Subject: Small air actuators for quarter-turn valves

We supply valve packages to builders of dosing and filling machines, who fit them into their own frames. Most machines take two ball or butterfly valves, so we need a pneumatic rotary valve actuator in two versions: a double-acting one, and a spring-return one that closes the valve when the air fails. We would buy 5,000 of each a year, at about €45 and €60.

At 6 bar the double-acting one must give 45 N·m to break the valve open, 30 N·m anywhere in between and 50 N·m to seat it. The spring-return one must give 12 N·m at every point, both ways. The turn is 90 degrees in about half a second, with the open end adjustable by 5 degrees either way. We expect a million cycles. Air is dry and filtered, 8 bar at most. The machines stand in damp rooms, at -20 to 80 °C.

Below, it bolts to an ISO 5211 F05 flange and takes a 14 mm square stem, 16 mm deep, straight or diagonal. On top we need the VDI/VDE 3845 pattern, 80 x 30 mm, with the shaft end 30 mm high on the double-acting one for our switch box, and 20 mm on the other, which must show its position from all round. A NAMUR solenoid valve with G1/4 ports bolts to one side.

Neither may exceed 350 mm long, 85 mm wide or 120 mm high with its shaft end. One of each should weigh under 4 kg together. Fitters will open these on site, so no spring may fly out.

We understand that you machine, grind and assemble yourselves, and buy castings, forgings, extrusions, sheet metal, plastic and rubber parts, heat treatment and plating from regular suppliers.

# The design

**What the valve asks for**

A valve needs most torque at its seat and least midway: 45, 30 and 50 N·m. The mechanism should have the same curve, or it carries size that the valve never uses. The top standard puts the shaft end 30 mm above the body, so a 120 mm height leaves 90 mm for the body.

The worst load is a stall at 8 bar. After friction I take it as 83 N·m on the shaft.

**Turning air into a quarter turn**

| Layout | At the brief's limits | Verdict |
|---|---|---|
| Two pistons, racks and pinion | Pitch radius 16 leaves 10 mm for a rack in a 52 bore: 2 x 1,274 N x 0.016 m = 41 N·m before friction. It needs a bore of about 60, and its springs are weakest at the seat. | Loses |
| One piston on a scotch yoke | The same force needs a 73.5 bore. With 26 mm of metal in all, above and below, for the shaft's bearings, the body is about 100 high. | Too tall |
| Two opposed pistons on a scotch yoke | Torque doubles towards both ends, and the rollers load the shaft with a pure couple. | Chosen |

**Bore and crank**

A 52 bore gives 2,124 mm² x 0.6 N/mm² = 1,274 N a piston. With the rollers' lines 15 mm from the shaft, torque is 2 x 1,274 x 0.015 = 38 N·m midway, and twice that, 76 N·m, at 45 degrees either side. I estimate 48, 32 and 54 N·m after friction. A 50 bore with the same losses would just miss 30 midway.

The stroke is 30 mm. Each piston's arm reaches past the shaft, so the two arms overlap inside a 158 mm body.

**Carrying the side forces**

At the ends of travel a roller pushes sideways as hard as the piston pushes forwards.

- Outward force goes through acetal pads behind the roller pin, straight to the bore.
- Inward force goes to two flat-sided acetal sleeves, above and below the yoke. Round sleeves would touch the arms only along a line.
- The sleeves' forces pass close to the shaft's axis, so the guide rings then react the torque. Closed, they stand 66 mm apart: 83,000 / 66 = 1,260 N each.

At 45 degrees from midway the roller presses on the fork with 1,700 / cos 45° = 2,400 N over 10 mm of width. That is about 1.5 GPa of contact pressure, so both yoke and roller are hardened steel.

The yoke sits on a 15.2 mm square, pressed and cross-pinned, without backlash. At 8 bar the air pushes the shaft down with 0.8 x π/4 x (25² - 15²) = 251 N. Pin, yoke and lower sleeve carry this to the bore's floor, so the snap ring on top only keeps a washer and the top bush.

**Two ends of travel**

The open end stops on an M6 screw in each cover. At 8 bar it carries 1,700 N / 20.1 mm² = 85 MPa. Set to 95 degrees, the roller still has 1 mm of fork.

At the closed end each arm's nose bottoms in a nest in the other piston, 1.5 degrees past closed, to take up play. This end has no adjuster.

**Springs that stay put**

Each spring has 5 mm wire, 39 mm mean diameter and 7.75 active coils, about 13.6 N/mm. Compressed from 122 to 91 mm it gives about 420 N closed, and 840 N open. The yoke turns that into 2 x 420 x 0.03 = 25 N·m at the seat before friction. A flatter spring needs length: 20 mm more at each end would break the 350 mm limit.

Open, the wire sees 1.18 x 8 x 840 x 39 / (π x 5³) = 790 MPa. That calls for shot-peened chrome-silicon wire.

A rod through each spring has a head that, with the valve closed, catches the spring's seat after 6 mm, or 8.4 mm if the stop is set to 85 degrees. The caps' screws engage 20 - 8 - 1.1 = 10.9 mm, which would do here too, but only with the valve closed. With the valve jammed open the head is 36 mm from the seat, and longer screws would run into the holes of the top pattern. So each spring housing sits on four M5 studs, 65 mm long and glued 12 mm deep into the body. Beyond plate, washer and nut they leave 65 - 12 - 8 - 1.1 - 4.7 = 39.2 mm, so the nuts still have their full thread when the head catches the seat. The nuts go on greased, so that they don't turn the studs out.

**Air paths without hoses**

One port opens into the room between the pistons. The other meets a 4 mm duct extruded along the body, and a channel in each cap leads on to the piston's back. In half a second the pistons sweep 2 x 2,124 x 30 mm³ through a 3 mm feed, a mean of 36 m/s. In the spring-return unit the second port holds a breather. There are no cables.

**Pieces, and what their processes ask**

The price aim favours common parts: both versions share the body, pistons, yoke, rollers and bearings.

| Piece | Material | Process | Effect on the shape |
|---|---|---|---|
| Body | 6063-T6 | extruded, sawn, machined, hard anodised | constant section with duct; no liner |
| Caps, spring housings | A380 | die-cast, faced, tapped, painted | draft; left and right are mirrored |
| Pistons | A380 | die-cast, turned, milled, reamed | cored back and prongs |
| Spring seats | A380 | die-cast | drafted top hat |
| Shafts | 42CrMo4 | turned, broached, ground, nickel plated | steps that widen downward, for entry from below |
| Yoke | 42CrMo4 | investment cast, broached, hardened, ground | stock on hub and flanks |
| Rollers | 100Cr6 | turned, hardened, ground | plain tube |
| Bushes | acetal | turned | plain rings with close fits |
| Sleeves, pads, washers, guide rings | acetal | moulded | thin walls, cored where thick |
| Cap seals | NBR | compression moulded | one closed loop |
| Springs | spring steel | coiled, ground, peened, coated | closed, square ends |
| Stop screws, spring rods | 304 | headed, thread rolled | one form, two lengths |
| Indicator, arrows | ABS | moulded | pockets formed by slides |
| Indicator screw | PA6-GF30 | moulded, threaded | cored head and shank |

Bought: O-rings, M5 cover screws, M5 studs and nuts, washers for screws, studs and stops, sealing lock nuts, hardened 5 mm roller pins, spring pins, snap rings and the breather.

**Building and opening it**

1. The bottom seal and bush go in from below.
2. The right piston pushes sleeves and yoke in from its end.
3. The shaft goes up through them, and the top seal, bush, washer and snap ring follow from above.
4. The yoke pin is driven in through the open left end, then the left piston enters.
5. The spring housings' studs are glued into the body. The covers go on next, with their stops or captive springs already fitted. Breather and indicator come last.

The top seal can be changed from above, with the covers on.

**Check against the brief**

| Target | Verdict |
|---|---|
| Double-acting 45 / 30 / 50 N·m | To be tested; estimate 48 / 32 / 54. If friction takes 40% more, 37 / 30 / 45, which misses at both ends: the bore must then grow to about 58 |
| Spring-return 12 N·m both ways | To be tested; estimate 12 at the least from the springs, with nothing to spare, and 14 from the air. Weaker springs would need more preload, and the air, which loses what they gain, perhaps a larger bore |
| 90 degrees, open end ±5 | Met: the stops go 2.4 mm in for 85 degrees, 2.9 mm out for 95 |
| Half a second | To be tested |
| A million cycles | To be tested |
| 8 bar | Body met: 0.8 x 26 / 2.6 = 8 MPa hoop stress, even if the whole wall were as thin as under the ports, against a yield strength of about 170; covers to be tested |
| -20 to 80 °C, damp | To be tested; plated shaft, anodised body, stainless outer screws |
| F05, 14 mm stem | Met: M6 on a 50 mm circle, double square 14.05 mm wide and 16 mm deep; at most 123 N·m without friction, at 95 degrees, against the flange's 125 |
| Top pattern, shaft heights, NAMUR face | Met: M5 on 80 x 30 mm; 30 and 20 mm; G1/4 ports 24 mm apart, M5 on 24 x 32 mm |
| Position seen all round | Met: two yellow arrows on opposite sides of a sloping black dome; the two black ones only fill their pockets |
| Length 350 mm | Met: 312 with the stops at 95 degrees |
| Width 85, height 120 mm | Met: 73.5 and 108 |
| 4 kg the pair | Estimate 3.3 to 3.7 kg; to be weighed |
| Captive springs | Met with the rods left in their housings, even if the valve is jammed open: the head catches after 36 mm, and the nuts hold for 39.2 |
| Price | Not costed; to be quoted at 5,000 of each a year against €45 and €60 before release; served by shared parts, the unlined extruded body and die-cast pistons |

The trade-offs I accept, except where a point stays open:

- The pistons are the most loaded pieces. I estimate 120 MPa, reversing, at the arm's root at 8 bar, against a fatigue limit near 140 for sound test bars. Pores and surface flaws lower that, so this stays open: the root must be recalculated with both, and thickened if it fails. The life test should look there first, then at the web's arch and the pin's holes.
- The pin's hole lies only 2.6 mm from the sliding track, because the shaft leaves no more room.
- The lower sleeve is only about 0.9 mm thick beside the shaft, where the arms press. Its creep at 80 °C is open, and has to be worked out.
- The closed end can't be trimmed.
- The spring-return unit needs nearly the full 6 bar.
- The narrow base can't take an F07 flange.

design.py (build123d, millimetres) builds the pieces and their assembly, and ends with product, the parts list, where each made piece names the folder of its shop programs. Its other words: bodies: what moves as one, the first standing still; joins: how the copies of a body hold; joints: a tree, each at 0 in the pose drawn; after: joints that move first; holds_by: the pair that keeps a setting, or hand, or load; flexible: thin and springy; stops: copies that meet at the end of a range; loops: pins that close a linkage; springs: their two ends; order: each copy with the way it comes from, and how far; show: about six seconds of the product at work; stands: false if it is held, hung or bolted down; mounted: what a wall, door or bench holds; set: formed after fitting; along: threaded on before the wire is fixed; part_of: the larger machine; yearly: how many are made in a year; spec: the ratings, loads, sizes and flows of such a product; drives: what moves each axis. Part 1 of 2:

FILE: design.py
"""Compact scotch-yoke valve actuators, bore 52: double-acting in front, spring-return behind."""

from functools import cache
from math import atan2, cos, degrees, hypot, radians, sin, sqrt, tan

from build123d import *


# Threads: major diameter, pitch, tap drill
M5 = (5, 0.8, 4.2)
M6 = (6, 1, 5)
G14 = (13.157, 1.337, 11.8)  # ISO 228 G1/4
DRILL_POINT = 140
MOUTH = 0.3  # chamfer of tapped holes and small edges
LEAD_IN = 0.5

# Nitrile O-rings as bore and cord: JIS B 2401 P46 and P15, BS 4518 0246-24, and a plain 6 x 1.5
PISTON_RING, TOP_RING, BOTTOM_RING, STOP_RING = (45.7, 3.5), (14.8, 2.4), (24.6, 2.4), (6, 1.5)

# Mechanism
BORE = 52
CRANK = 15  # from the shaft to each roller's line
SWING, TRIM = 90, 5  # the stops set the open end by TRIM either way
OVERTRAVEL = 1.5  # past closed, for the play that a seating valve takes up
STROKE = 2 * CRANK
PISTON_IN = 30  # from the shaft to a piston's face, valve closed
TRIM_IN, TRIM_OUT, OVERRUN = (CRANK * (tan(radians(SWING / 2 + turn)) - 1) for turn in (-TRIM, TRIM, OVERTRAVEL))
PISTON_HOME, PISTON_OUT = PISTON_IN - OVERRUN, PISTON_IN + STROKE

# Body
BODY_L, BODY_H = 158, 78
AXIS_Z = 40.5
BARREL_R = 31.5
TOP_HALF, BAND_Y = 18.5, 23  # from the centre plane: top face's edge, lower band
PORT_FACE_Y, PORT_FACE_L, PORT_FACE_H = 42, 46, 43  # the raised air face on the far side
CORNER_R, SHOULDER_R, BAND_R = 1.2, 8, 4
EDGE_BREAK = 0.5  # chamfer of the edges left where the rib is milled away
BORE_LEAD, BORE_LEAD_ANGLE = 1.2, 30  # for the piston seals
CAP_SCREWS = [(side * y, z - AXIS_Z) for y, z in ((14, 73), (18.5, 5.5)) for side in (-1, 1)]  # about the bore
CAP_THREAD_L, CAP_DRILL_L = 13, 15.5
DUCT, DUCT_D = (20.5, -23), 4  # about the bore
TOP_HOLES = [(x, y) for x in (-40, 40) for y in (-15, 15)]  # VDI/VDE 3845, 80 x 30
M5_THREAD_L, M5_DRILL_L = 10, 11.5  # VDI/VDE 3845, on top and on the air face: 8 of full thread and the tap's lead
F05 = 50  # ISO 5211 bolt circle, good for 125 N m
VALVE_THREAD_L, VALVE_DRILL_L = 11, 13  # 9 of full thread
PORT_Z, PORT_PITCH = 21, 24  # NAMUR (VDI/VDE 3845) air face
PORT_THREAD_L, PORT_DRILL_L = 14.7, 16.8  # ISO 1179-1 G1/4: 12 of full thread
PORTS = [(-PORT_PITCH / 2, PORT_Z), (PORT_PITCH / 2, PORT_Z)]  # to the centre chamber, to the duct
NAMUR_HOLES = [(x, z + rise) for x, z in PORTS for rise in (-16, 16)]
FEED_D = 3
FEEDS = [(PORTS[0][0], PORT_Z + 2, PORT_FACE_Y - 17), (PORTS[1][0], AXIS_Z + DUCT[1], PORT_FACE_Y - DUCT[0])]  # x, z, depth: over the duct, into the duct
RECESS_D, RECESS_Z = 27.5, 77.5

# Shaft bearings: nominal journal, then the heights of the bush's two ends
BOTTOM_BEARING = (25, 3.9, 9.5)
TOP_BEARING = (15, 71.5, 77.3)
BUSH_WALL, BUSH_SLIP, GLAND_WALL, GLAND_L, SHAFT_ROOM = 2.5, 0.05, 2, 3.2, 0.5
RUNNING_PLAY = 0.05  # off the shaft
ACETAL_PLAY = 0.1  # more in acetal bores, which close in the cold

# Shaft
SHAFT_Z, COLLAR_D, COLLAR_Z = 1, 28, 2.5
WAIST_D, WAIST_Z = 17.5, 22
JOURNAL_D, STEM_D = (d - RUNNING_PLAY for d in (BOTTOM_BEARING[0], TOP_BEARING[0]))
SQUARE, SQUARE_PRESS, SQUARE_LEAD = 15.2, 0.01, 1  # the yoke's seat, which just passes the stem; the shaft's nickel adds 0.016 to the press
TALL_TOP, SHORT_TOP = BODY_H + 30, BODY_H + 20  # VDI/VDE 3845 shaft heights
FLATS, TALL_FLATS_L, SHORT_FLATS_L = 12, 15, 10
SLOT = 4  # VDI/VDE 3845, wide and deep
END_THREAD_L, END_DRILL_L = 19, 22
STAR, STAR_L, STAR_PILOT_D, STAR_PILOT_L = 14.05, 16, 14.5, 18  # ISO 5211 double square 14 H11, good for 125 N m
WASHER_D, WASHER_T = 26, 3
SNAP_D, SNAP_T = 17.9, 1.2  # snap ring SW 15
GROOVE_D, GROOVE_W, GROOVE_Z = 14.4, 1.3, RECESS_Z + WASHER_T + 0.25  # the groove for SW 15; the ring keeps the washer, not the shaft
LOWER_WASHER_T = 1

# Yoke and rollers, greased for life and sealed in the centre chamber
YOKE_T, YOKE_R, YOKE_HALF, YOKE_FLAT, FORK_HALF = 10, 25, 14, 14, 10
YOKE_HUB_R, YOKE_HUB_L, SQUARE_CORNER_R = 13.5, 14, 2
YOKE_Z = AXIS_Z - YOKE_HUB_L / 2
FORK_W, FLANK_STOCK, FORK_LEAD = 8.4, 0.1, 0.3
FORK_ROOT, FLANK_FROM = CRANK - 0.8, CRANK - 2  # the root and the grinding's run-out stay clear of the roller at mid-travel, when its arm lies on the sleeves
CROSS_PIN_D, CROSS_PIN_L = 4, 20
ROLLER_D, ROLLER_BORE, ROLLER_L = FORK_W - 0.05, 5.04, 15
PIN_D, PIN_L = 5, 28

# Sleeves: flat-sided blocks between the yoke's hub and the bore, on which the piston arms slide
SLEEVE_L, SLEEVE_W, SLEEVE_WALL, SLEEVE_DRAFT = 34, 19.6, 2.5, 1
SLEEVE_RAMP_L, SLEEVE_RAMP = 2.5, 0.7
SLEEVE_LIP, SLEEVE_LIP_PLAY, SLEEVE_PLAY, SLEEVE_FLOAT = 1.2, 0.3, 0.1, 0.3

# Piston: z runs outward from its inner face, the arm lies toward -x
HEAD_D, HEAD_L, CROWN_T = BORE - 0.6, 13, 4
POCKET_R, POCKET_DRAFT = 19.8, 3
ANVIL_D, ANVIL_Z = 12, 6
GUIDE_Z, GUIDE_GROOVE_W, GUIDE_ROOT_D, GUIDE_W = 1.5, 3.2, BORE - 3, 3
SEAL_Z, SEAL_GROOVE_W, SEAL_ROOT_D = 6.3, 4.7, BORE - 6.2  # a pneumatic groove, with 11% squeeze
SLIDE_D = BORE - 0.25  # over guide ring and pads
NEST_R, NEST_X, NEST_L, NEST_BACK_X, NEST_BACK_L = 21.2, 8.6, 5.5, 6.6, 5  # recess in the face for the other piston's nose
NOSE_R, NOSE_L = 20, NEST_L + 0.5
ARM_L, PIN_Z = 2 * PISTON_HOME + NEST_L, -(PISTON_IN + CRANK)
ARM_ROOT, ARM_TIP = (25.2, 8.5, 7, 16.5), (24.4, 9.4, 8.3, 15.7)  # back radius, inner face, half gap, half height
WEB_L, WEB_ARCH_R, WEB_X, WEB_DRAFT, FLARE, FLARE_L = 29, 8, 19.3, 2, 1.5, 4
ARM_ROOT_R, WEB_FILLET = 2, 2.5
ARM_CORE_Y, ARM_CORE_W, PIN_BOSS_L, ARM_RIB_W = 10.5, 3, 11, 5
TRACK_X, TRACK_FROM = SLEEVE_W / 2 + SLEEVE_PLAY, -10  # the track lies a full pin diameter from the pin's centre
PIN_MOUTH_Y = ARM_ROOT[3] + (ARM_TIP[3] - ARM_ROOT[3]) * (-PIN_Z - FLARE_L) / (ARM_L - FLARE_L)
PIN_SPOT = 0.3  # lead-in of the pin's hole

# Pads: y runs along the roller's pin, from the middle of the arm
PAD_L, PAD_SEAT_R, PAD_STRAP_T = 24, BORE / 2 - 2, 1.2
PAD_SEAT_Z = PIN_Z + PAD_L / 2 + LEAD_IN
PAD_FOOT_Y, PAD_FACE_Y, PAD_LIP_Y, PAD_LIP_T = 8.3, 15, 16.25, 1.5
PEG_PLAY, PEG_GAP = 0.1, 0.15

# Caps and spring housings: z runs outward from the body's end
CAP_T, CAP_DRAFT, CAP_EDGE_R, CAP_WALL = 8, 1.7, 0.8, 3.5
FACE_STOCK = 0.4
SCREW_HOLE_D = 5.3  # ISO 273 fine
SEAL_POCKET_ROOM = 0.35
SEAL_R, SEAL_LOBE_R, SEAL_CORD, SEAL_POCKET_L = 28, 4.2, 2.4, 1.9
SPIGOT_R, SPIGOT_BORE_R, SPIGOT_L = BORE / 2, 24, 2.2
BOSS_D, BOSS_H = 12, 0.8
CHANNEL_L = 8
NUT_SEAL_D, NUT_SEAL_L = 9.4, 1.2
CUP_L, CUP_R, CUP_DRAFT, CUP_END_R, CUP_ROOT_R = 60.5, 28.5, 2, 4, 1.5
CUP_FLOOR = CUP_L - CAP_WALL
CUP_BOSS_Z = CUP_FLOOR - 7
SCREW_L, LOCK_WASHER_T, STOP_WASHER_T, NUT_T = 20, 1.1, 1.6, 5.2
STUD_L, STUD_IN, STUD_NUT_T = 65, 12, 4.7  # with the valve jammed open a rod catches its spring after 36; the nuts hold for 39
KNURLS, KNURL_L, KNURL_R, KNURL_DEPTH = 30, 3.5, 1.5, 0.05  # on the cap screws' heads

# Stop screws and spring rods: z runs outward from the head
STOP_X, STOP_L, ROD_L = PISTON_OUT + ANVIL_Z, 33, 87
STOP_THREAD_L = 28  # a rod backs out 4 at most, so its head never catches the spring seat while the piston is in the body
STOP_POINT = 0.5
STOP_SHANK_D, STOP_HEAD_D, STOP_HEAD_L, STOP_KEY, STOP_KEY_L = 5.35, 9.5, 3, 2.5, 3

# Spring pack
SPRING_D, SPRING_WIRE, SPRING_COILS, SPRING_FREE = 44, 5, 7.75, 122
SEAT_WALL, SEAT_DEPTH, SEAT_PILOT_L = 2.5, 32, 2.5
SPRING_X = PISTON_HOME + HEAD_L + SEAT_WALL
SPRING_L = BODY_L / 2 + CUP_FLOOR - SPRING_X

# Indicator: z = 0 is the shaft's top
DOME_R, DOME_RIM_Z, DOME_KNEE_Z, DOME_TOP_Z, DOME_SLOPE, DOME_WALL = 21.1, -19.5, -13.5, 1.2, 32, 2
DOME_TOP_R = DOME_R - (DOME_TOP_Z - DOME_KNEE_Z) * tan(radians(DOME_SLOPE))
HUB_R, HUB_L, HUB_HOLE_R = 9, 5, 3.2
ARROW = [(2.75, -0.9), (2.75, -3.8), (3.8, -3.8), (3.8, -6), (0.3, -12)]  # one half, down the cone from its top edge
ARROW_T, ARROW_SUNK, ARROW_PLAY, ARROW_BEVEL = 1.8, 0.8, 0.1, 0.25
ARROW_PEG_D, ARROW_PEG_L, ARROW_PEG_Y, STAKE_D, STAKE_T = 2, 1.7, -8, 3.5, 1.2
KNOB_R, KNOB_RIM, KNOB_H = 11.6, 1.2, 5
KNOB_SHANK_L, KNOB_RELIEF_D, KNOB_RELIEF_L = 18, 4.8, 5  # engages two diameters, finger tight

REAR_Y, REAR_TURN = 179, 2.2

UP = (Align.CENTER, Align.CENTER, Align.MIN)
DOWN = (Align.CENTER, Align.CENTER, Align.MAX)


def slope(length, angle):
    return length * tan(radians(angle))


def bolt_circle(d):
    """ISO 5211: four holes, off the centre lines."""
    return [(d / 2 * cos(radians(a)), d / 2 * sin(radians(a))) for a in range(45, 360, 90)]


def half_section(*corners):
    """A face to revolve about Z, from corners (r, z) or (r, z, fillet)."""
    with BuildSketch(Plane.XZ) as section:
        with BuildLine():
            Polyline(*[c[:2] for c in corners], close=True)
        make_face()
        for r, z, radius in (c for c in corners if len(c) == 3):
            fillet(section.vertices().sort_by_distance((r, z))[0], radius)
    return section.sketch


def drilled_hole(d, depth, point=DRILL_POINT):
    """The room that a drill leaves, from z = 0 down."""
    with BuildPart() as hole:
        revolve(half_section((0, 0), (d / 2, 0), (d / 2, -depth), (0, -depth - slope(d / 2, 90 - point / 2))), Axis.Z)
    return hole.part


@cache
def tapped_hole(thread, thread_l, drill_l, point=DRILL_POINT):
    """The room of a blind tapped hole, from z = 0 down."""
    r, core = thread[0] / 2, thread[2] / 2
    with BuildPart() as hole:
        revolve(half_section((0, 0), (r + MOUTH, 0), (r, -MOUTH), (r, -thread_l), (core, -thread_l), (core, -drill_l),
                             (0, -drill_l - slope(core, 90 - point / 2))), Axis.Z)
    return hole.part


@cache
def body_outline():
    """The outside of body and caps about the bore: x toward the air face, y up."""
    top = BODY_H - AXIS_Z
    neck, band = sqrt(BARREL_R**2 - TOP_HALF**2), -sqrt(BARREL_R**2 - BAND_Y**2)
    with BuildSketch() as outline:
        with BuildLine():
            Polyline((TOP_HALF, neck), (TOP_HALF, top), (-TOP_HALF, top), (-TOP_HALF, neck))
            ThreePointArc((-TOP_HALF, neck), (-BARREL_R, 0), (-BAND_Y, band))
            Polyline((-BAND_Y, band), (-BAND_Y, -AXIS_Z), (BARREL_R, -AXIS_Z), (BARREL_R, 0))
            RadiusArc((BARREL_R, 0), (TOP_HALF, neck), -BARREL_R)
        make_face()
        fillet(outline.vertices().group_by(Axis.Y)[0] + outline.vertices().group_by(Axis.Y)[-1], CORNER_R)
        for corner, radius in (((TOP_HALF, neck), SHOULDER_R), ((-TOP_HALF, neck), SHOULDER_R), ((-BAND_Y, band), BAND_R)):
            fillet(outline.vertices().sort_by_distance(corner)[0], radius)
    return outline.sketch


@cache
def body_section():
    """The outline with the rib that carries the air face"""
    with BuildSketch() as section:
        add(body_outline())
        with Locations((0, -AXIS_Z)):
            Rectangle(PORT_FACE_Y, PORT_FACE_H, align=(Align.MIN, Align.MIN))
        fillet(section.vertices().group_by(Axis.X)[-1], CORNER_R)
    return section.sketch


def seal_outline(grow=0):
    """The pear that the cap seal follows round bore and duct, with the duct on +x."""
    big, small, apart = SEAL_R + grow, SEAL_LOBE_R + grow, hypot(*DUCT)
    c = (big - small) / apart
    s = sqrt(1 - c * c)
    with BuildSketch() as pear:
        with BuildLine():
            ThreePointArc((big * c, big * s), (-big, 0), (big * c, -big * s))
            Line((big * c, -big * s), (apart + small * c, -small * s))
            ThreePointArc((apart + small * c, -small * s), (apart + small, 0), (apart + small * c, small * s))
            Line((apart + small * c, small * s), (big * c, big * s))
        make_face()
    return pear.sketch


DUCT_ANGLE = degrees(atan2(DUCT[1], DUCT[0]))


def bearing_seat(d, mouth, shoulder):
    """The room of a bush and, further in, of its O-ring, from an outer face to the bore's axis."""
    inward = 1 if mouth < AXIS_Z else -1
    seat, gland, room = d / 2 + BUSH_WALL, d / 2 + GLAND_WALL, (d + SHAFT_ROOM) / 2
    floor = shoulder + inward * GLAND_L
    return half_section((0, mouth), (seat + LEAD_IN, mouth), (seat, mouth + inward * LEAD_IN), (seat, shoulder), (gland + MOUTH, shoulder),
                        (gland, shoulder + inward * MOUTH), (gland, floor), (room, floor), (room, AXIS_Z), (0, AXIS_Z))


def rib_ends():
    """What the mill takes off the rib on both sides of the air face, and off the edges that this leaves."""
    x, c = PORT_FACE_L / 2, EDGE_BREAK
    with BuildPart() as waste:
        # One end of the rib, and the two corners of the air face beside it
        with BuildSketch(Plane.XZ.offset(-BARREL_R)):
            Polygon((BODY_L, -c), (BODY_L, PORT_FACE_H + c), (x - 2 * c, PORT_FACE_H + c), (x, PORT_FACE_H - c), (x, c), (x - 2 * c, -c), align=None)
        extrude(amount=BORE, dir=(0, 1, 0))
        # The air face's edge
        with BuildSketch():
            Polygon((x + c, PORT_FACE_Y - 2 * c), (x + c, PORT_FACE_Y + c), (x - 2 * c, PORT_FACE_Y + c), align=None)
        extrude(amount=PORT_FACE_H)
        # The valve face's edge
        with BuildSketch(Plane.YZ.offset(x)):
            Polygon((BARREL_R - 2 * c, -c), (BARREL_R + c, -c), (BARREL_R + c, 2 * c), align=None)
        extrude(amount=BODY_L - x)
        mirror(about=Plane.YZ)
    return waste.part


def make_body():
    bore, end = BORE / 2, BODY_L / 2
    mouth = [(bore, end - BORE_LEAD), (bore + slope(BORE_LEAD, BORE_LEAD_ANGLE), end), (0, end)]
    with BuildPart() as body:
        with BuildSketch(Plane.YZ.shift_origin((0, 0, AXIS_Z))):
            add(body_section())
            with Locations(DUCT):
                Circle(DUCT_D / 2, mode=Mode.SUBTRACT)
        extrude(amount=end, both=True)
        # The rib is milled away on both sides of the air face
        add(rib_ends(), mode=Mode.SUBTRACT)
        # Cylinder bore, with a lead-in at each end
        with BuildSketch(Plane.XY.offset(AXIS_Z)):
            Polygon(*[(-x, r) for r, x in mouth], *[(x, r) for r, x in reversed(mouth)], align=None)
        revolve(axis=Axis((0, 0, AXIS_Z), (1, 0, 0)), mode=Mode.SUBTRACT)
        # The thrust washer's recess, bush seats and seal glands
        with Locations((0, 0, RECESS_Z)):
            Cylinder(RECESS_D / 2, BODY_H - RECESS_Z, align=UP, mode=Mode.SUBTRACT)
        revolve(bearing_seat(BOTTOM_BEARING[0], 0, BOTTOM_BEARING[2]), Axis.Z, mode=Mode.SUBTRACT)
        revolve(bearing_seat(TOP_BEARING[0], RECESS_Z, TOP_BEARING[1]), Axis.Z, mode=Mode.SUBTRACT)
        # Cap screws
        with Locations(*[Location((side * end, y, AXIS_Z + z), (0, side * 90, 0)) for side in (-1, 1) for y, z in CAP_SCREWS]):
            add(tapped_hole(M5, CAP_THREAD_L, CAP_DRILL_L), mode=Mode.SUBTRACT)
        # Accessory face
        with Locations(*[(x, y, BODY_H) for x, y in TOP_HOLES]):
            add(tapped_hole(M5, M5_THREAD_L, M5_DRILL_L), mode=Mode.SUBTRACT)
        # Valve face
        with Locations(*[Location((x, y, 0), (180, 0, 0)) for x, y in bolt_circle(F05)]):
            add(tapped_hole(M6, VALVE_THREAD_L, VALVE_DRILL_L), mode=Mode.SUBTRACT)
        # Air face
        holes = [(x, z, tapped_hole(G14, PORT_THREAD_L, PORT_DRILL_L, 180)) for x, z in PORTS]
        holes += [(x, z, tapped_hole(M5, M5_THREAD_L, M5_DRILL_L)) for x, z in NAMUR_HOLES]
        holes += [(x, z, drilled_hole(FEED_D, depth)) for x, z, depth in FEEDS]
        for x, z, hole in holes:
            with Locations(Location((x, PORT_FACE_Y, z), (-90, 0, 0))):
                add(hole, mode=Mode.SUBTRACT)
    return body.part


def circles(part, radius):
    return part.edges().filter_by(GeomType.CIRCLE).filter_by(lambda edge: abs(edge.radius - radius) < 0.01)


@cache
def flange_casting():
    """What a cap and a spring housing share, as cast: plate, seal pocket and spigot."""
    with BuildPart() as flange:
        with BuildSketch(Plane.XY.offset(-FACE_STOCK)):
            add(body_outline())
        extrude(amount=CAP_T + FACE_STOCK)
        draft(flange.faces().filter_by(Plane.XY, reverse=True), Plane.XY, CAP_DRAFT)
        fillet(flange.faces().sort_by(Axis.Z)[-1].edges(), CAP_EDGE_R)
        with BuildSketch(Plane.XY.offset(-FACE_STOCK)):
            add(seal_outline(SEAL_CORD / 2 + SEAL_POCKET_ROOM), rotation=DUCT_ANGLE)
        extrude(amount=SEAL_POCKET_L + FACE_STOCK, taper=6, mode=Mode.SUBTRACT)
        fillet(flange.edges().filter_by_position(Axis.Z, SEAL_POCKET_L - 0.1, SEAL_POCKET_L + 0.1), 0.5)
        revolve(half_section((SPIGOT_BORE_R, SEAL_POCKET_L), (SPIGOT_BORE_R + 0.35, -SPIGOT_L, 0.4),
                             (SPIGOT_R - 0.2, -SPIGOT_L, 0.5), (SPIGOT_R, SEAL_POCKET_L)), Axis.Z)
        fillet(circles(flange, SPIGOT_R), 0.5)
    return flange.part


@cache
def air_channel():
    """From the duct's mouth through the spigot to the room behind the piston"""
    with BuildPart() as channel:
        with BuildSketch(Plane.XY.offset(-SPIGOT_L - LEAD_IN)):
            with PolarLocations(hypot(*DUCT) - CHANNEL_L / 2, 1, DUCT_ANGLE):
                SlotCenterToCenter(CHANNEL_L, DUCT_D + 1)
        extrude(amount=LEAD_IN + SPIGOT_L + CAP_T / 2, taper=4)
        fillet(channel.edges().group_by(Axis.Z)[-1], 0.8)
    return channel.part


def stop_core(inner, outer):
    """The cored hole that is opened and tapped for the stop."""
    return half_section((0, inner), (2.2, inner), (1.8, outer), (0, outer))


@cache
def cap_casting():
    top = CAP_T + BOSS_H
    with BuildPart() as cap:
        add(flange_casting())
        fillet(circles(cap, SPIGOT_BORE_R), 1)
        # The stop screw's boss
        revolve(half_section((0, CAP_T), (0, -SPIGOT_L), (BOSS_D / 2, -SPIGOT_L, 0.8), (BOSS_D / 2 + 0.4, SEAL_POCKET_L, 2),
                             (BOSS_D, SEAL_POCKET_L), (BOSS_D, CAP_T)), Axis.Z)
        add(air_channel(), mode=Mode.SUBTRACT)
        # Raised seat of the stop screw's washer, with the recess for its O-ring
        with Locations((0, 0, top)):
            Cone(BOSS_D / 2 + 0.4, BOSS_D / 2 + 0.2, BOSS_H, align=DOWN)
            Cone(NUT_SEAL_D / 2, NUT_SEAL_D / 2 + 0.1, NUT_SEAL_L, align=DOWN, mode=Mode.SUBTRACT)
        revolve(stop_core(-SPIGOT_L, top - NUT_SEAL_L), Axis.Z, mode=Mode.SUBTRACT)
    return cap.part


@cache
def housing_casting():
    with BuildPart() as housing:
        add(flange_casting())
        revolve(half_section((0, CAP_T), (CUP_R, CAP_T), (CUP_R - slope(CUP_L - CAP_T, CUP_DRAFT), CUP_L, CUP_END_R), (0, CUP_L)), Axis.Z)
        fillet(circles(housing, CUP_R), CUP_ROOT_R)
        # Spring room and the rod's boss
        revolve(half_section((0, SEAL_POCKET_L), (SPIGOT_BORE_R, SEAL_POCKET_L), (SPIGOT_BORE_R - slope(CUP_FLOOR, 1.1), CUP_FLOOR, 1),
                             (BOSS_D / 2 + 0.4, CUP_FLOOR, 1.5), (BOSS_D / 2, CUP_BOSS_Z, 0.8), (0, CUP_BOSS_Z)), Axis.Z, mode=Mode.SUBTRACT)
        add(air_channel(), mode=Mode.SUBTRACT)
        revolve(stop_core(CUP_BOSS_Z, CUP_L), Axis.Z, mode=Mode.SUBTRACT)
    return housing.part


def machined_cover(casting):
    """The joint face, the screw holes and the stop screw's thread."""
    with BuildPart() as cover:
        add(casting)
        with BuildSketch():
            Circle(BODY_H)
            Circle(SEAL_R, mode=Mode.SUBTRACT)
        extrude(amount=-FACE_STOCK, mode=Mode.SUBTRACT)
        with Locations(*CAP_SCREWS):
            Hole(SCREW_HOLE_D / 2)
        Hole(M6[0] / 2)
    return cover.part


def other_hand(right):
    with BuildPart() as left:
        add(right)
        mirror(about=Plane.YZ, mode=Mode.REPLACE)
    return left.part


def make_right_cap():
    return machined_cover(cap_casting())


def make_left_cap():
    return other_hand(make_right_cap())


def make_right_housing():
    return machined_cover(housing_casting())


def make_left_housing():
    return other_hand(make_right_housing())


def arm_section(z, back, face, y0, y1):
    """A prong or the web between the prongs: round at the back, flat toward the shaft."""
    rim = [(-sqrt(back**2 - y**2), y) for y in (y1, (y0 + y1) / 2, y0)]
    with BuildSketch(Plane.XY.offset(z)) as section:
        with BuildLine():
            Polyline(rim[2], (-face, y0), (-face, y1), rim[0])
            ThreePointArc(*rim)
        make_face()
    return section.sketch


@cache
def prong_cores():
    """What a slide takes out of the upper prong: three pockets, with a rib where the sleeve bears hardest, and a lead for the pin's drill."""
    rib, boss = ARM_RIB_W / 2, PIN_BOSS_L / 2
    with BuildPart() as cores:
        with BuildSketch(Plane((0, ARM_CORE_Y, 0), x_dir=(0, 0, 1), z_dir=(0, 1, 0))):
            for near, far in ((-2, rib - PISTON_IN), (-rib - PISTON_IN, PIN_Z + boss), (PIN_Z - boss, NOSE_L + 2.2 - ARM_L)):
                with Locations(((near + far) / 2, -CRANK)):
                    SlotOverall(near - far, ARM_CORE_W)
            with Locations((PIN_Z, -CRANK)):
                Circle(ARM_CORE_W / 2)
        extrude(amount=ARM_ROOT[3] + FLARE + 1 - ARM_CORE_Y, taper=-4)
        fillet(cores.edges().group_by(Axis.Y)[0], 0.8)
    return cores.part


@cache
def piston_arm():
    """As cast: two prongs that straddle the yoke, and the web that braces their backs as far as the yoke allows."""
    back, face, gap, height = ARM_ROOT
    with BuildPart() as arm:
        loft([arm_section(0, back + 0.1, face - FLARE, gap - FLARE, height + FLARE), arm_section(-FLARE_L, *ARM_ROOT), arm_section(-ARM_L, *ARM_TIP)], ruled=True)
        add(prong_cores(), mode=Mode.SUBTRACT)
        revolve(half_section((NOSE_R - slope(NOSE_L, 2), -ARM_L), (BORE / 2, -ARM_L), (BORE / 2, NOSE_L - ARM_L), (NOSE_R, NOSE_L - ARM_L, 0.5)), Axis.Z, mode=Mode.SUBTRACT)
        mirror(about=Plane.XZ)
        prongs, span, end = arm.part, ARM_TIP[2], WEB_L + WEB_ARCH_R
        loft([arm_section(0, back - 0.3, WEB_X, -span, span), arm_section(-end, back - 1, WEB_X + slope(end, WEB_DRAFT), -span, span)], ruled=True)
        web = arm.faces().sort_by_distance((-WEB_X, 0, -WEB_L / 2))[0]
        fillet(web.edges().filter_by(lambda edge: abs(edge.center().Y) > 1), WEB_FILLET)
        # The web ends in an arch that runs out into the prongs, which the pads wedge toward each other
        with Locations((0, 0, -end)):
            Cylinder(WEB_ARCH_R, BORE, rotation=(0, 90, 0), mode=Mode.SUBTRACT)
        add(prongs)
        Cylinder(BORE, CROWN_T, align=UP)
        root = arm.faces().filter_by(Plane.XY).sort_by_distance((0, 0, -1))[0].inner_wires()[0]
        fillet(root.edges().filter_by(GeomType.LINE).filter_by(lambda edge: edge.center().X > -WEB_X - 1), ARM_ROOT_R)
        split(bisect_by=Plane.XY, keep=Keep.BOTTOM)
    return arm.part


def piston_pocket(rim, anvil):
    """Corners of the cored back of the head, from its rim in to the anvil that meets the stop."""
    return [(POCKET_R + slope(rim - CROWN_T, POCKET_DRAFT), rim), (POCKET_R, CROWN_T, 1.5), (ANVIL_D / 2, CROWN_T, 1),
            (ANVIL_D / 2 - slope(anvil - CROWN_T, 10), anvil), (0, anvil)]


def nested_head(section):
    """A piston's head from its half section, with the nest in its face and the floor that closes the nest behind."""
    with BuildPart() as head:
        revolve(section, Axis.Z)
        for z, r, x, length, mode in ((CROWN_T, NEST_R + 0.5, NEST_BACK_X, NEST_BACK_L, Mode.ADD), (0, NEST_R, NEST_X, NEST_L, Mode.SUBTRACT)):
            with BuildSketch(Plane.XY.offset(z)) as segment:
                Circle(r)
                split(bisect_by=Plane.YZ.offset(x))
                fillet(segment.vertices(), 1.5)
            extrude(amount=length, taper=POCKET_DRAFT, mode=mode)
        fillet(head.faces().filter_by(Plane.XY).sort_by_distance((CRANK, 0, NEST_L))[0].edges(), 0.6)
    return head.part


# The upper pad and, turned over, the lower one
PAD_PLACES = [Location((0, 0, PIN_Z), (turn, 0, 0)) * Rot(-90, 0, 0) for turn in (0, 180)]


def make_piston():
    r = HEAD_D / 2
    with BuildPart() as piston:
        add(nested_head(half_section((0, 0), (r - MOUTH, 0), (r, MOUTH), (r, HEAD_L - LEAD_IN), (r - LEAD_IN, HEAD_L), *piston_pocket(HEAD_L, ANVIL_Z))))
        add(piston_arm())
        # Grooves for the guide ring and the O-ring, and the pads' seat
        for root, z, width in ((GUIDE_ROOT_D / 2, GUIDE_Z, GUIDE_GROOVE_W), (SEAL_ROOT_D / 2, SEAL_Z, SEAL_GROOVE_W), (PAD_SEAT_R, -ARM_L, ARM_L + PAD_SEAT_Z)):
            revolve(half_section((root, z), (BORE / 2, z), (BORE / 2, z + width), (root, z + width)), Axis.Z, mode=Mode.SUBTRACT)
        # The track that slides on the sleeves, with a lead-in at the nose; its end pushes them in at assembly
        with BuildSketch(Plane.XZ):
            Polygon((0, TRACK_FROM), (-TRACK_X, TRACK_FROM), (-TRACK_X, MOUTH - ARM_L), (-TRACK_X - MOUTH, -ARM_L), (0, -ARM_L), align=None)
        extrude(amount=BORE / 2, both=True, mode=Mode.SUBTRACT)
        # H7 for the m6 pin, which a thumb press seats against the lower pad's peg
        with Locations(Location((-CRANK, 0, PIN_Z), (-90, 0, 0))):
            Cylinder(PIN_D / 2, BORE, mode=Mode.SUBTRACT)
            with Locations((0, 0, PIN_MOUTH_Y - PIN_SPOT)):
                Cone(PIN_D / 2, PIN_D / 2 + 2 * PIN_SPOT, 2 * PIN_SPOT, align=UP, mode=Mode.SUBTRACT)
    return piston.part


def pad_section():
    """Across the bore: the bearing face, a strap that stays clear of the air feed, and the lip over the prong."""
    face, strap, top = SLIDE_D / 2, PAD_SEAT_R + PAD_STRAP_T, PAD_LIP_Y + PAD_LIP_T
    with BuildSketch(Plane.XZ) as section:
        with BuildLine():
            foot, root, knee, crest, neck, heel = ((-sqrt(r**2 - y**2), y) for r, y in (
                (PAD_SEAT_R, PAD_FOOT_Y), (face, PAD_FOOT_Y), (face, PAD_FACE_Y), (strap, PAD_FACE_Y + LEAD_IN), (strap, top), (PAD_SEAT_R, PAD_LIP_Y)))
            RadiusArc(root, knee, face)
            Line(knee, crest)
            RadiusArc(crest, neck, strap)
            Polyline(neck, (PIN_D / 2 + 1 - CRANK, top), (PIN_D / 2 + 1 - CRANK, PAD_LIP_Y), heel)
            RadiusArc(heel, foot, -PAD_SEAT_R)
            Line(foot, root)
        make_face()
    return section.sketch


def make_pad():
    """Shut in between the prong's back and the bore. Its peg stands in the pin's hole: that carries the pad along, and shuts the pin in."""
    with BuildPart() as pad:
        extrude(pad_section(), amount=PAD_L / 2, both=True)
        chamfer(circles(pad, SLIDE_D / 2), MOUTH)
        with Locations((-CRANK, 0, PAD_LIP_Y)):
            Cylinder((PIN_D - PEG_PLAY) / 2, PAD_LIP_Y - PIN_L / 2 - PEG_GAP, align=DOWN)
        chamfer(circles(pad, (PIN_D - PEG_PLAY) / 2).sort_by(Axis.Z)[0], MOUTH)
        with Locations((-CRANK, 0, PAD_LIP_Y + PAD_LIP_T)):  # the peg is cored
            Cone(0.9, 1.1, 2, align=DOWN, mode=Mode.SUBTRACT)
    return pad.part


def ring(bore, outside, length, edge=0, gap=0):
    """A plain ring standing on z = 0, with chamfered edges or a split."""
    with BuildPart() as part:
        with BuildSketch():
            Circle(outside / 2)
            Circle(bore / 2, mode=Mode.SUBTRACT)
            if gap:
                Rectangle(gap, outside, align=(Align.CENTER, Align.MIN), mode=Mode.SUBTRACT)
        extrude(amount=length)
        if edge:
            chamfer(part.edges().filter_by(GeomType.CIRCLE), edge)
    return part.part


def make_guide_ring():
    return ring(GUIDE_ROOT_D, SLIDE_D, GUIDE_W, gap=2)


def bush(d, bottom, top):
    """A slip fit, shut in between its seat's shoulder and a washer."""
    return ring(d + ACETAL_PLAY, d + 2 * BUSH_WALL - BUSH_SLIP, top - bottom, MOUTH / 2)


def make_top_bush():
    return bush(*TOP_BEARING)


def make_bottom_bush():
    return bush(*BOTTOM_BEARING)


def sleeve_plan():
    """Two sliding faces, with a ramp at each end that leads the arm on."""
    x, y = SLEEVE_L / 2, SLEEVE_W / 2
    side = [(x, y - SLEEVE_RAMP), (x - SLEEVE_RAMP_L, y), (SLEEVE_RAMP_L - x, y), (-x, y - SLEEVE_RAMP)]
    with BuildSketch() as plan:
        Polygon(*side, *[(-u, -v) for u, v in side], align=None)
    return plan.sketch


def sleeve(d, height, arch_z=None):
    """z = 0 lies on the yoke's hub, which two lips centre. The foot has the bore's radius, so the sleeve stands square in the bore before the shaft is in."""
    bore, end, taper = d / 2 + SLEEVE_PLAY, SLEEVE_L / 2, slope(height, SLEEVE_DRAFT)
    with BuildPart() as block:
        with BuildSketch(Plane.XY.offset(SLEEVE_LIP)):
            add(sleeve_plan())
        extrude(amount=-height - SLEEVE_LIP)
        with BuildSketch(Plane.XZ):
            Polygon((end, SLEEVE_LIP), (-end, SLEEVE_LIP), (-end, 0), (taper - end, -height), (end - taper, -height), (end, 0), align=None)
        extrude(amount=SLEEVE_W, both=True, mode=Mode.INTERSECT)
        with Locations(Location((0, 0, BORE / 2 - height), (0, 90, 0))):
            Cylinder(BORE / 2, 2 * SLEEVE_L, rotation=(0, 0, 180), mode=Mode.INTERSECT)
        # The hub's recess, and the shaft's hole with its lead-in
        lip, mouth = YOKE_HUB_R + SLEEVE_LIP_PLAY, arch_z or -height
        revolve(half_section((0, SLEEVE_LIP), (lip + MOUTH, SLEEVE_LIP), (lip, 0), (bore, 0), (bore + slope(-mouth, SLEEVE_DRAFT / 2), mouth + 1.5),
                             (bore + LEAD_IN, mouth), (bore + LEAD_IN, -BORE), (0, -BORE)), Axis.Z, mode=Mode.SUBTRACT)
        # Cored at both ends
        with BuildSketch(Plane.XY.offset(-SLEEVE_WALL)) as pockets:
            Rectangle(SLEEVE_L - 2 * SLEEVE_WALL - 2 * taper, SLEEVE_W - 2 * SLEEVE_WALL)
            Circle(bore + SLEEVE_WALL - LEAD_IN, mode=Mode.SUBTRACT)
            fillet(pockets.vertices(), 0.8)
        extrude(amount=height, dir=(0, 0, -1), taper=-SLEEVE_DRAFT, mode=Mode.SUBTRACT)
        if arch_z:
            arch = JOURNAL_D / 2 + LEAD_IN
            with Locations((0, 0, arch_z)):
                Cone(arch + taper, arch, height, align=DOWN, mode=Mode.SUBTRACT)
    return block.part


def make_upper_sleeve():
    return sleeve(TOP_BEARING[0], (BORE - YOKE_HUB_L) / 2 - SLEEVE_FLOAT)


def make_lower_sleeve():
    """It arches over the bottom journal, and carries the air's thrust on the shaft from the yoke to the bore's floor."""
    return sleeve(WAIST_D, (BORE - YOKE_HUB_L) / 2, WAIST_Z + LEAD_IN - YOKE_Z)


def make_thrust_washer():
    with BuildPart() as washer:
        Cylinder(WASHER_D / 2, WASHER_T, align=UP)
        fillet(washer.edges().sort_by(Axis.Z)[-1], 0.6)
        Hole(TOP_BEARING[0] / 2 + ACETAL_PLAY)
    return washer.part


def make_lower_washer():
    return ring(BOTTOM_BEARING[0] + SHAFT_ROOM, COLLAR_D + 1, LOWER_WASHER_T)


def shaft_profile(top):
    """The turned outside as (r, z), from the top down."""
    stem, waist, journal, collar = STEM_D / 2, WAIST_D / 2, JOURNAL_D / 2, COLLAR_D / 2
    over_yoke = YOKE_Z + YOKE_HUB_L
    return [(stem - LEAD_IN, top), (stem, top - LEAD_IN), (stem, over_yoke), (waist, over_yoke - SQUARE_LEAD),
            (waist, WAIST_Z), (journal - LEAD_IN, WAIST_Z), (journal, WAIST_Z - 3 * LEAD_IN), (journal, COLLAR_Z), (collar, COLLAR_Z), (collar, SHAFT_Z)]


# On the shaft: the yoke's middle, and its pin, square to the forks
YOKE = Location((0, 0, AXIS_Z), (0, 0, -SWING / 2))
CROSS_PIN = YOKE * Rot(-90, 0, 0)


def shaft(top, flats_l):
    with BuildPart() as part:
        revolve(half_section((0, top), *shaft_profile(top), (0, SHAFT_Z)), Axis.Z)
        # Square for the yoke, across the top flats' diagonal, and the cross pin's hole
        with BuildSketch(Plane.XY.offset(YOKE_Z)):
            Circle(WAIST_D)
            Rectangle(SQUARE + SQUARE_PRESS, SQUARE + SQUARE_PRESS, rotation=SWING / 2, mode=Mode.SUBTRACT)
        extrude(amount=YOKE_HUB_L, mode=Mode.SUBTRACT)
        with Locations(CROSS_PIN):
            Cylinder(CROSS_PIN_D / 2, 2 * WAIST_D, mode=Mode.SUBTRACT)
        # Snap ring groove
        with BuildSketch(Plane.XY.offset(GROOVE_Z)):
            Circle(STEM_D)
            Circle(GROOVE_D / 2, mode=Mode.SUBTRACT)
        extrude(amount=GROOVE_W, mode=Mode.SUBTRACT)
        # VDI/VDE 3845 end: thread, slot and two flats
        with Locations((0, 0, top)):
            add(tapped_hole(M6, END_THREAD_L, END_DRILL_L), mode=Mode.SUBTRACT)
            Box(2 * STEM_D, SLOT, SLOT, align=DOWN, mode=Mode.SUBTRACT)
            with GridLocations(0, FLATS + STEM_D, 1, 2):
                Box(STEM_D, STEM_D, flats_l, align=DOWN, mode=Mode.SUBTRACT)
        # ISO 5211 drive socket, with chip room above it
        pilot, floor = STAR_PILOT_D / 2, SHAFT_Z + STAR_PILOT_L
        revolve(half_section((0, SHAFT_Z), (pilot + LEAD_IN, SHAFT_Z), (pilot, SHAFT_Z + LEAD_IN), (pilot, floor),
                             (0, floor + slope(pilot, 90 - DRILL_POINT / 2))), Axis.Z, mode=Mode.SUBTRACT)
        with BuildSketch(Plane.XY.offset(SHAFT_Z)):
            Rectangle(STAR, STAR)
            Rectangle(STAR, STAR, rotation=45)
        extrude(amount=STAR_L, mode=Mode.SUBTRACT)
    return part.part


def make_tall_shaft():
    return shaft(TALL_TOP, TALL_FLATS_L)


def make_short_shaft():
    return shaft(SHORT_TOP, SHORT_FLATS_L)


@cache
def yoke_outline():
    tip = sqrt(YOKE_R**2 - FORK_HALF**2)
    with BuildSketch() as outline:
        with BuildLine():
            for side in (-1, 1):
                Polyline((side * tip, side * FORK_HALF), (side * YOKE_FLAT / 2, side * YOKE_HALF),
                         (-side * YOKE_FLAT / 2, side * YOKE_HALF), (-side * tip, side * FORK_HALF))
                ThreePointArc((side * tip, -FORK_HALF), (side * YOKE_R, 0), (side * tip, FORK_HALF))
        make_face()
        fillet(outline.vertices().filter_by_position(Axis.X, -YOKE_FLAT, YOKE_FLAT), 6)
        fillet(outline.vertices().group_by(Axis.X)[0] + outline.vertices().group_by(Axis.X)[-1], 1.5)
    return outline.sketch


def yoke_seat(grow=0):
    """The broached square, with round corners."""
    with BuildSketch() as seat:
        RectangleRounded(SQUARE + 2 * grow, SQUARE + 2 * grow, SQUARE_CORNER_R + grow)
    return seat.sketch


def yoke_blank(stock=0):
    """Forks and hub about their middle plane, with a lead-in at both mouths of the seat. stock lies on the hub's faces."""
    face = YOKE_HUB_L / 2
    with BuildPart() as blank:
        extrude(yoke_outline(), amount=YOKE_T / 2, dir=(0, 0, 1))
        Cylinder(YOKE_HUB_R, face + stock, align=UP)
        fillet(circles(blank, YOKE_HUB_R).sort_by(Axis.Z)[0], 0.4)
        for z, grow in ((face - 2 * LEAD_IN, -LEAD_IN), (face + stock, LEAD_IN + stock)):
            with BuildSketch(Plane.XY.offset(z)):
                add(yoke_seat(grow))
        loft(mode=Mode.SUBTRACT)
        mirror(about=Plane.XY)
    return blank.part


def make_yoke():
    half, mouth = FORK_W / 2, sqrt(YOKE_R**2 - (FORK_W / 2) ** 2) - FORK_LEAD
    with BuildPart() as yoke:
        add(yoke_blank())
        with BuildSketch():
            add(yoke_seat())
            with PolarLocations(FORK_ROOT, 2):
                Circle(half - FLANK_STOCK)
            with PolarLocations(0, 2):
                Polygon((FLANK_FROM, -half), (mouth, -half), (mouth + 1, -half - 1), (mouth + 1, half + 1), (mouth, half), (FLANK_FROM, half), align=None)
        extrude(amount=YOKE_HUB_L, both=True, mode=Mode.SUBTRACT)
        Cylinder(CROSS_PIN_D / 2, 2 * YOKE_R, rotation=(90, 0, 0), mode=Mode.SUBTRACT)
    return yoke.part


def make_roller():
    with BuildPart() as roller:
        Cylinder(ROLLER_D / 2, ROLLER_L, align=UP)
        Hole(ROLLER_BORE / 2)
        chamfer(roller.edges().filter_by(GeomType.CIRCLE), MOUTH)
    return roller.part


def make_cap_seal():
    path = seal_outline().wire()
    with BuildPart() as seal:
        with BuildSketch(Plane(path @ 0, x_dir=(0, 0, 1), z_dir=path % 0)):
            Circle(SEAL_CORD / 2)
        sweep(path=path)
    return seal.part


def make_spring():
    return ring(SPRING_D - 2 * SPRING_WIRE, SPRING_D, SPRING_L)


def make_spring_seat():
    """A top hat inside the spring; z = 0 lies on the piston's rim, and the rod's head catches its floor."""
    brim, pilot, guide = SPRING_D / 2 + 1, POCKET_R + 0.2, SPRING_D / 2 - SPRING_WIRE - 0.5
    nose, top = guide - slope(SEAT_DEPTH, 2), SEAT_DEPTH + SEAT_WALL
    with BuildPart() as seat:
        revolve(half_section((brim, 0), (brim - 0.15, SEAT_WALL), (guide, SEAT_WALL, 0.5), (nose, top, 3.5), (3.3, top), (3.55, SEAT_DEPTH),
                             (nose - SEAT_WALL, SEAT_DEPTH, 1.2), (guide - SEAT_WALL, 0, 1.2), (pilot - 2, 0, 0.5), (pilot - 1.75, -SEAT_PILOT_L),
                             (pilot - 0.2, -SEAT_PILOT_L, 0.5), (pilot, 0, 0.5)), Axis.Z)
        with Locations((brim, 0, 0)):  # flat for trimming the gate
            Box(0.6, SPRING_D, SEAT_WALL, align=UP, mode=Mode.SUBTRACT)
    return seat.part


def stop(length):
    """Screwed in from inside, so that air can't blow it out. The piston meets its head, and a hex key sets it from outside."""
    head, shank, crest, run_out = STOP_HEAD_D / 2, STOP_SHANK_D / 2, M6[0] / 2, length - STOP_THREAD_L
    with BuildPart() as screw:
        revolve(half_section((0, 0), (head - MOUTH, 0), (head, MOUTH), (head, STOP_HEAD_L), (shank + MOUTH, STOP_HEAD_L), (shank, STOP_HEAD_L + MOUTH),
                             (shank, run_out), (crest, run_out), (crest, length - STOP_POINT), (crest - STOP_POINT, length), (0, length)), Axis.Z)
        with BuildSketch(Plane.XY.offset(length)):
            RegularPolygon(STOP_KEY / 2, 6, major_radius=False)
        extrude(amount=-STOP_KEY_L, mode=Mode.SUBTRACT)
    return screw.part


def make_stop_screw():
    return stop(STOP_L)


def make_spring_rod():
    return stop(ROD_L)


# The four arrows go in level: z out from the shaft, y up. Their backs lean with the cone.
ARROW_PLACES = [Rot(0, 0, turn) * Location((0, ARROW_SUNK - DOME_TOP_R, DOME_TOP_Z), (90, 0, 0)) for turn in range(0, 360, 90)]
ARROW_BACK = Plane.XY.rotated((-DOME_SLOPE, 0, 0))


def arrow_outline(grow=0):
    with BuildSketch(ARROW_BACK) as outline:
        Polygon(*reversed(ARROW), *[(-x, y) for x, y in ARROW], align=None)
        if grow:
            offset(amount=grow, kind=Kind.INTERSECTION)
    return outline.sketch


def peg_end(length):
    return ARROW_BACK.from_local_coords((0, ARROW_PEG_Y)) - (0, 0, length)


def pegged_arrow(grow, thickness, peg_l):
    """An arrow as moulded, or with some growth the pocket that takes it."""
    with BuildPart() as arrow:
        extrude(arrow_outline(grow), amount=thickness, dir=(0, 0, 1))
        if not grow:
            chamfer(arrow.faces().sort_by(Axis((0, 0, 0), ARROW_BACK.z_dir))[-1].edges(), ARROW_BEVEL)
        with Locations(peg_end(peg_l)):
            Cylinder(ARROW_PEG_D / 2 + grow, peg_l + ARROW_T / 2, align=UP)
    return arrow.part


@cache
def indicator_shell():
    inset = DOME_WALL / cos(radians(DOME_SLOPE))
    knee = DOME_KNEE_Z - (inset - DOME_WALL) / tan(radians(DOME_SLOPE))
    with BuildPart() as shell:
        revolve(half_section((HUB_HOLE_R, DOME_TOP_Z), (DOME_TOP_R, DOME_TOP_Z), (DOME_R, DOME_KNEE_Z, 1), (DOME_R + 0.15, DOME_RIM_Z),
                             (DOME_R + 0.15 - DOME_WALL, DOME_RIM_Z), (DOME_R - DOME_WALL, knee), (DOME_TOP_R + slope(DOME_TOP_Z, DOME_SLOPE) - inset, 0, 0.6),
                             (HUB_R, 0, 0.5), (HUB_R - 0.15, -HUB_L), (HUB_HOLE_R, -HUB_L)), Axis.Z)
        # Socket on the shaft's flats
        with BuildSketch(Plane.XY.offset(-HUB_L)):
            Circle(STEM_D / 2 + 0.15)
            Rectangle(2 * STEM_D, FLATS + 0.3, mode=Mode.INTERSECT)
        extrude(amount=HUB_L, taper=0.6, mode=Mode.SUBTRACT)
    return shell.part


def make_indicator():
    with BuildPart() as indicator:
        add(indicator_shell())
        with Locations(*ARROW_PLACES):
            add(pegged_arrow(ARROW_PLAY, ARROW_T, ARROW_PEG_L + STAKE_T), mode=Mode.SUBTRACT)
    return indicator.part


def make_arrow():
    """With its peg heat-staked inside the dome."""
    with BuildPart() as arrow:
        with BuildSketch(Plane(peg_end(ARROW_PEG_L), z_dir=-ARROW_BACK.z_dir)):
            Circle(STAKE_D / 2)
        extrude(amount=STAKE_T)
        fillet(arrow.edges().filter_by(GeomType.CIRCLE).sort_by(Axis((0, 0, 0), ARROW_BACK.z_dir))[0], STAKE_T / 2)
        add(pegged_arrow(0, ARROW_T, ARROW_PEG_L + 0.7))
    return arrow.part


@cache
def indicator_screw_moulding():
    r = M6[0] / 2
    with BuildPart() as screw:
        with BuildSketch(Plane.XZ) as section:
            with BuildLine():
                Polyline((0, KNOB_H), (0, -KNOB_SHANK_L), (r - 0.6, -KNOB_SHANK_L), (r, 0.6 - KNOB_SHANK_L), (r + 0.17, 0), (KNOB_R, 0), (KNOB_R - 0.05, KNOB_RIM))
                TangentArc((0, KNOB_H), (KNOB_R - 0.05, KNOB_RIM), tangent=(1, 0))
            make_face()
            fillet(section.vertices().sort_by_distance((KNOB_R, KNOB_RIM))[0], 1)
        revolve(axis=Axis.Z)
        with Locations((0, 0, -KNOB_SHANK_L)):  # cored shank
            Cone(1.2, 0.9, KNOB_SHANK_L - 0.5, align=UP, mode=Mode.SUBTRACT)
        revolve(half_section((4.5, 0), (8.5, 0), (8.2, 0.7), (4.7, 2, 0.5)), Axis.Z, mode=Mode.SUBTRACT)  # cored head
        # Cross recess
        for turn in (30, 120):
            for z, length, width in ((1.5, 3, 1.2), (KNOB_H, 18, 1.8)):
                with BuildSketch(Plane.XY.offset(z)):
                    Rectangle(length, width, rotation=turn)
            loft(mode=Mode.SUBTRACT)
    return screw.part


def make_indicator_screw():
    r, relief = M6[0] / 2, KNOB_RELIEF_D / 2
    with BuildPart() as screw:
        add(indicator_screw_moulding())
        # Thread and its relief
        revolve(half_section((relief, -LEAD_IN), (relief, -KNOB_RELIEF_L), (r, -KNOB_RELIEF_L), (r, -KNOB_SHANK_L),
                             (2 * r, -KNOB_SHANK_L), (2 * r, -LEAD_IN)), Axis.Z, mode=Mode.SUBTRACT)
    return screw.part


# Bought parts


def make_o_ring(bore, cord):
    with BuildPart() as o_ring:
        Torus((bore + cord) / 2, cord / 2)
    return o_ring.part


def make_cap_screw():
    """ISO 4762 M5, with a knurled head"""
    head = 8.5 / 2
    with BuildPart() as screw:
        Cylinder(head, 5, align=UP)
        Cylinder(M5[0] / 2, SCREW_L, align=DOWN)
        fillet(screw.edges().sort_by(Axis.Z)[-1], 0.8)
        chamfer(screw.edges().sort_by(Axis.Z)[0], 0.6)
        with BuildSketch(screw.faces().sort_by(Axis.Z)[-1]):
            RegularPolygon(2, 6, major_radius=False)
        extrude(amount=-2.75, mode=Mode.SUBTRACT)
        with BuildSketch():
            with PolarLocations(head + KNURL_R - KNURL_DEPTH, KNURLS):
                Circle(KNURL_R)
        extrude(amount=KNURL_L, mode=Mode.SUBTRACT)
    return screw.part


def make_housing_stud():
    with BuildPart() as stud:
        Cylinder(M5[0] / 2, STUD_L, align=UP)
        chamfer(stud.edges().filter_by(GeomType.CIRCLE), 0.6)
    return stud.part


def hex_nut(thread, width, height):
    r, flat, rim, edge = thread[0] / 2, width / 2, 0.6 * width, 0.08 * width
    with BuildPart() as nut:
        with BuildSketch():
            RegularPolygon(flat, 6, major_radius=False)
        extrude(amount=height)
        revolve(half_section((r, 0), (flat, 0), (rim, edge), (rim, height - edge), (flat, height), (r, height)), Axis.Z, mode=Mode.INTERSECT)
    return nut.part


def make_lock_nut():
    return hex_nut(M6, 10, NUT_T)


def make_housing_nut():
    """ISO 4032 M5"""
    return hex_nut(M5, 8, STUD_NUT_T)

def make_roller_pin():
    """ISO 8734"""
    with BuildPart() as pin:
        Cylinder(PIN_D / 2, PIN_L, align=UP)
        chamfer(pin.edges().filter_by(GeomType.CIRCLE), LEAD_IN)
    return pin.part


def make_cross_pin():
    """ISO 8752 slotted spring pin, as it sits in its hole"""
    with BuildPart() as pin:
        add(ring(CROSS_PIN_D - 1.6, CROSS_PIN_D, CROSS_PIN_L, gap=0.4))
        chamfer(circles(pin, CROSS_PIN_D / 2), MOUTH)
    return pin.part


BREATHER_THREAD_L = 6


def make_breather():
    with BuildPart() as plug:
        Cylinder(G14[0] / 2, BREATHER_THREAD_L, align=DOWN)
        Box(G14[0], 1.5, 2, align=DOWN, mode=Mode.SUBTRACT)
        with PolarLocations(4, 6, 30):
            Hole(0.8)
    return plug.part


# Places. Each unit has a right and a left end; the left is the right turned half round the shaft.
FRONT, REAR = Location(), Location((0, REAR_Y, 0), (0, 0, REAR_TURN))
UNITS = (FRONT, REAR)
OPEN_TURN, OPEN_SLIDE = (0, SWING + OVERTRAVEL), (0, STROKE + OVERRUN)
SHAFTS = [unit * Rot(0, 0, -turn) for unit, turn in zip(UNITS, OPEN_TURN)]


def ends(unit, x):
    """Frames on the bore's axis, x from the shaft, with z outward and y up: right, then left."""
    return [unit * Rot(0, 0, turn) * Plane((x, 0, AXIS_Z), x_dir=(0, 1, 0), z_dir=(1, 0, 0)).location for turn in (0, 180)]


def point(place, x=0, y=0, z=0):
    return list((place * Pos(x, y, z)).position)


def way(place, x=0, y=0, z=1):
    return list((place * Pos(x, y, z)).position - place.position)


PISTONS = ends(FRONT, PISTON_OUT) + ends(REAR, PISTON_HOME)
COVERS = ends(FRONT, BODY_L / 2) + ends(REAR, BODY_L / 2)
HANDS = (1, -1, 1, -1)
PINS = [place * Location((-CRANK, 0, PIN_Z), (-90, 0, 0)) for place in PISTONS]
PADS = [place * pad for place in PISTONS for pad in PAD_PLACES]
SCREWS = [place * Location((hand * x, y, CAP_T), (0, 0, 180)) for place, hand in zip(COVERS, HANDS) for x, y in CAP_SCREWS]
STOP_FACES = ends(FRONT, BODY_L / 2 + CAP_T + BOSS_H) + ends(REAR, BODY_L / 2 + CUP_L)
INDICATOR = SHAFTS[1] * Pos(0, 0, SHORT_TOP)

if __name__ == "__main__":
    body, piston, yoke, roller, pad, guide_ring = make_body(), make_piston(), make_yoke(), make_roller(), make_pad(), make_guide_ring()
    cap_seal, cap_screw, lock_nut, arrow = make_cap_seal(), make_cap_screw(), make_lock_nut(), make_arrow()
    spring_washer = ring(5.1, 8.1, LOCK_WASHER_T, gap=0.5)
    assembly = Compound(children=[
        *[unit * body for unit in UNITS],  # Body
        COVERS[0] * make_right_cap(),  # Right end cap-1
        COVERS[1] * make_left_cap(),  # Left end cap-1
        COVERS[2] * make_right_housing(),  # Right spring housing-1
        COVERS[3] * make_left_housing(),  # Left spring housing-1
        *[place * Location((0, 0, SEAL_POCKET_L / 2), (0, 0, 90 + hand * (DUCT_ANGLE - 90))) * cap_seal for place, hand in zip(COVERS, HANDS)],  # Cap seal
        *[place * spring_washer for place in SCREWS],  # Lock washer
        *[place * Pos(0, 0, LOCK_WASHER_T) * cap_screw for place in SCREWS[:8]],  # Cap screw
        *[place * Pos(0, 0, -CAP_T - STUD_IN) * make_housing_stud() for place in SCREWS[8:]],  # Housing stud
        *[place * Location((0, 0, LOCK_WASHER_T), (0, 0, 30)) * make_housing_nut() for place in SCREWS[8:]],  # Housing nut
        *[place * make_stop_screw() for place in ends(FRONT, STOP_X)],  # Stop screw
        *[place * Pos(0, 0, -NUT_SEAL_L / 2) * make_o_ring(*STOP_RING) for place in STOP_FACES[:2]],  # Stop O-ring
        *[place * ring(6.4, 12, STOP_WASHER_T) for place in STOP_FACES[:2]],  # Stop washer
        *[place * Location((0, 0, STOP_WASHER_T), (0, 0, 10)) * lock_nut for place in STOP_FACES[:2]],  # Lock nut
        *[place * Rot(0, 0, 40) * lock_nut for place in STOP_FACES[2:]],  # Lock nut
        *[place * make_spring_rod() for place in ends(REAR, STOP_X)],  # Spring rod
        *[place * make_spring() for place in ends(REAR, SPRING_X)],  # Spring
        *[place * Pos(0, 0, HEAD_L) * make_spring_seat() for place in PISTONS[2:]],  # Spring seat
        *[place * piston for place in PISTONS],  # Piston
        *[place * Pos(0, 0, SEAL_Z + SEAL_GROOVE_W / 2) * make_o_ring(*PISTON_RING) for place in PISTONS],  # Piston O-ring
        *[place * Pos(0, 0, GUIDE_Z + (GUIDE_GROOVE_W - GUIDE_W) / 2) * guide_ring for place in PISTONS],  # Guide ring
        *[place * pad for place in PADS],  # Pad
        *[place * Pos(0, 0, -PIN_L / 2) * make_roller_pin() for place in PINS],  # Roller pin
        *[place * Pos(0, 0, -ROLLER_L / 2) * roller for place in PINS],  # Roller
        SHAFTS[0] * make_tall_shaft(),  # Tall shaft-1
        SHAFTS[1] * make_short_shaft(),  # Short shaft-1
        *[place * YOKE * yoke for place in SHAFTS],  # Yoke
        *[place * CROSS_PIN * Pos(0, 0, -CROSS_PIN_L / 2) * make_cross_pin() for place in SHAFTS],  # Yoke pin
        *[unit * Location((0, 0, YOKE_Z + YOKE_HUB_L), (180, 0, 0)) * make_upper_sleeve() for unit in UNITS],  # Upper sleeve
        *[unit * Pos(0, 0, YOKE_Z) * make_lower_sleeve() for unit in UNITS],  # Lower sleeve
        *[place * Pos(0, 0, GROOVE_Z + (GROOVE_W - SNAP_T) / 2) * ring(GROOVE_D, SNAP_D, SNAP_T, gap=3) for place in SHAFTS],  # Snap ring
        *[place * Pos(0, 0, COLLAR_Z) * make_lower_washer() for place in SHAFTS],  # Lower washer
        *[unit * Pos(0, 0, RECESS_Z) * make_thrust_washer() for unit in UNITS],  # Thrust washer
        *[unit * Pos(0, 0, TOP_BEARING[1]) * make_top_bush() for unit in UNITS],  # Top bush
        *[unit * Pos(0, 0, BOTTOM_BEARING[1]) * make_bottom_bush() for unit in UNITS],  # Bottom bush
        *[unit * Pos(0, 0, TOP_BEARING[1] - GLAND_L / 2) * make_o_ring(*TOP_RING) for unit in UNITS],  # Top O-ring
        *[unit * Pos(0, 0, BOTTOM_BEARING[2] + GLAND_L / 2) * make_o_ring(*BOTTOM_RING) for unit in UNITS],  # Bottom O-ring
        INDICATOR * make_indicator(),  # Indicator-1
        INDICATOR * Pos(0, 0, DOME_TOP_Z) * make_indicator_screw(),  # Indicator screw-1
        *[INDICATOR * place * arrow for place in ARROW_PLACES[1::2]],  # Yellow arrow
        *[INDICATOR * place * arrow for place in ARROW_PLACES[::2]],  # Black arrow
        REAR * Location((PORTS[1][0], PORT_FACE_Y, PORT_Z), (-90, 0, 0)) * make_breather(),  # Breather-1
    ])


NAMES = ("double-acting", "spring-return")
SIDES = [f"{name} {side}" for name in NAMES for side in ("right", "left")]
SHAFT_COPIES = ("Tall shaft-1", "Short shaft-1")
COVER_COPIES = ("Right end cap-1", "Left end cap-1", "Right spring housing-1", "Left spring housing-1")
STOP_COPIES = ("Stop screw-1", "Stop screw-2", "Spring rod-1", "Spring rod-2")
NUT_SEATS = ("Stop washer-1", "Stop washer-2", *COVER_COPIES[2:])
ARROW_COPIES = ("Black arrow-1", "Yellow arrow-1", "Black arrow-2", "Yellow arrow-2")
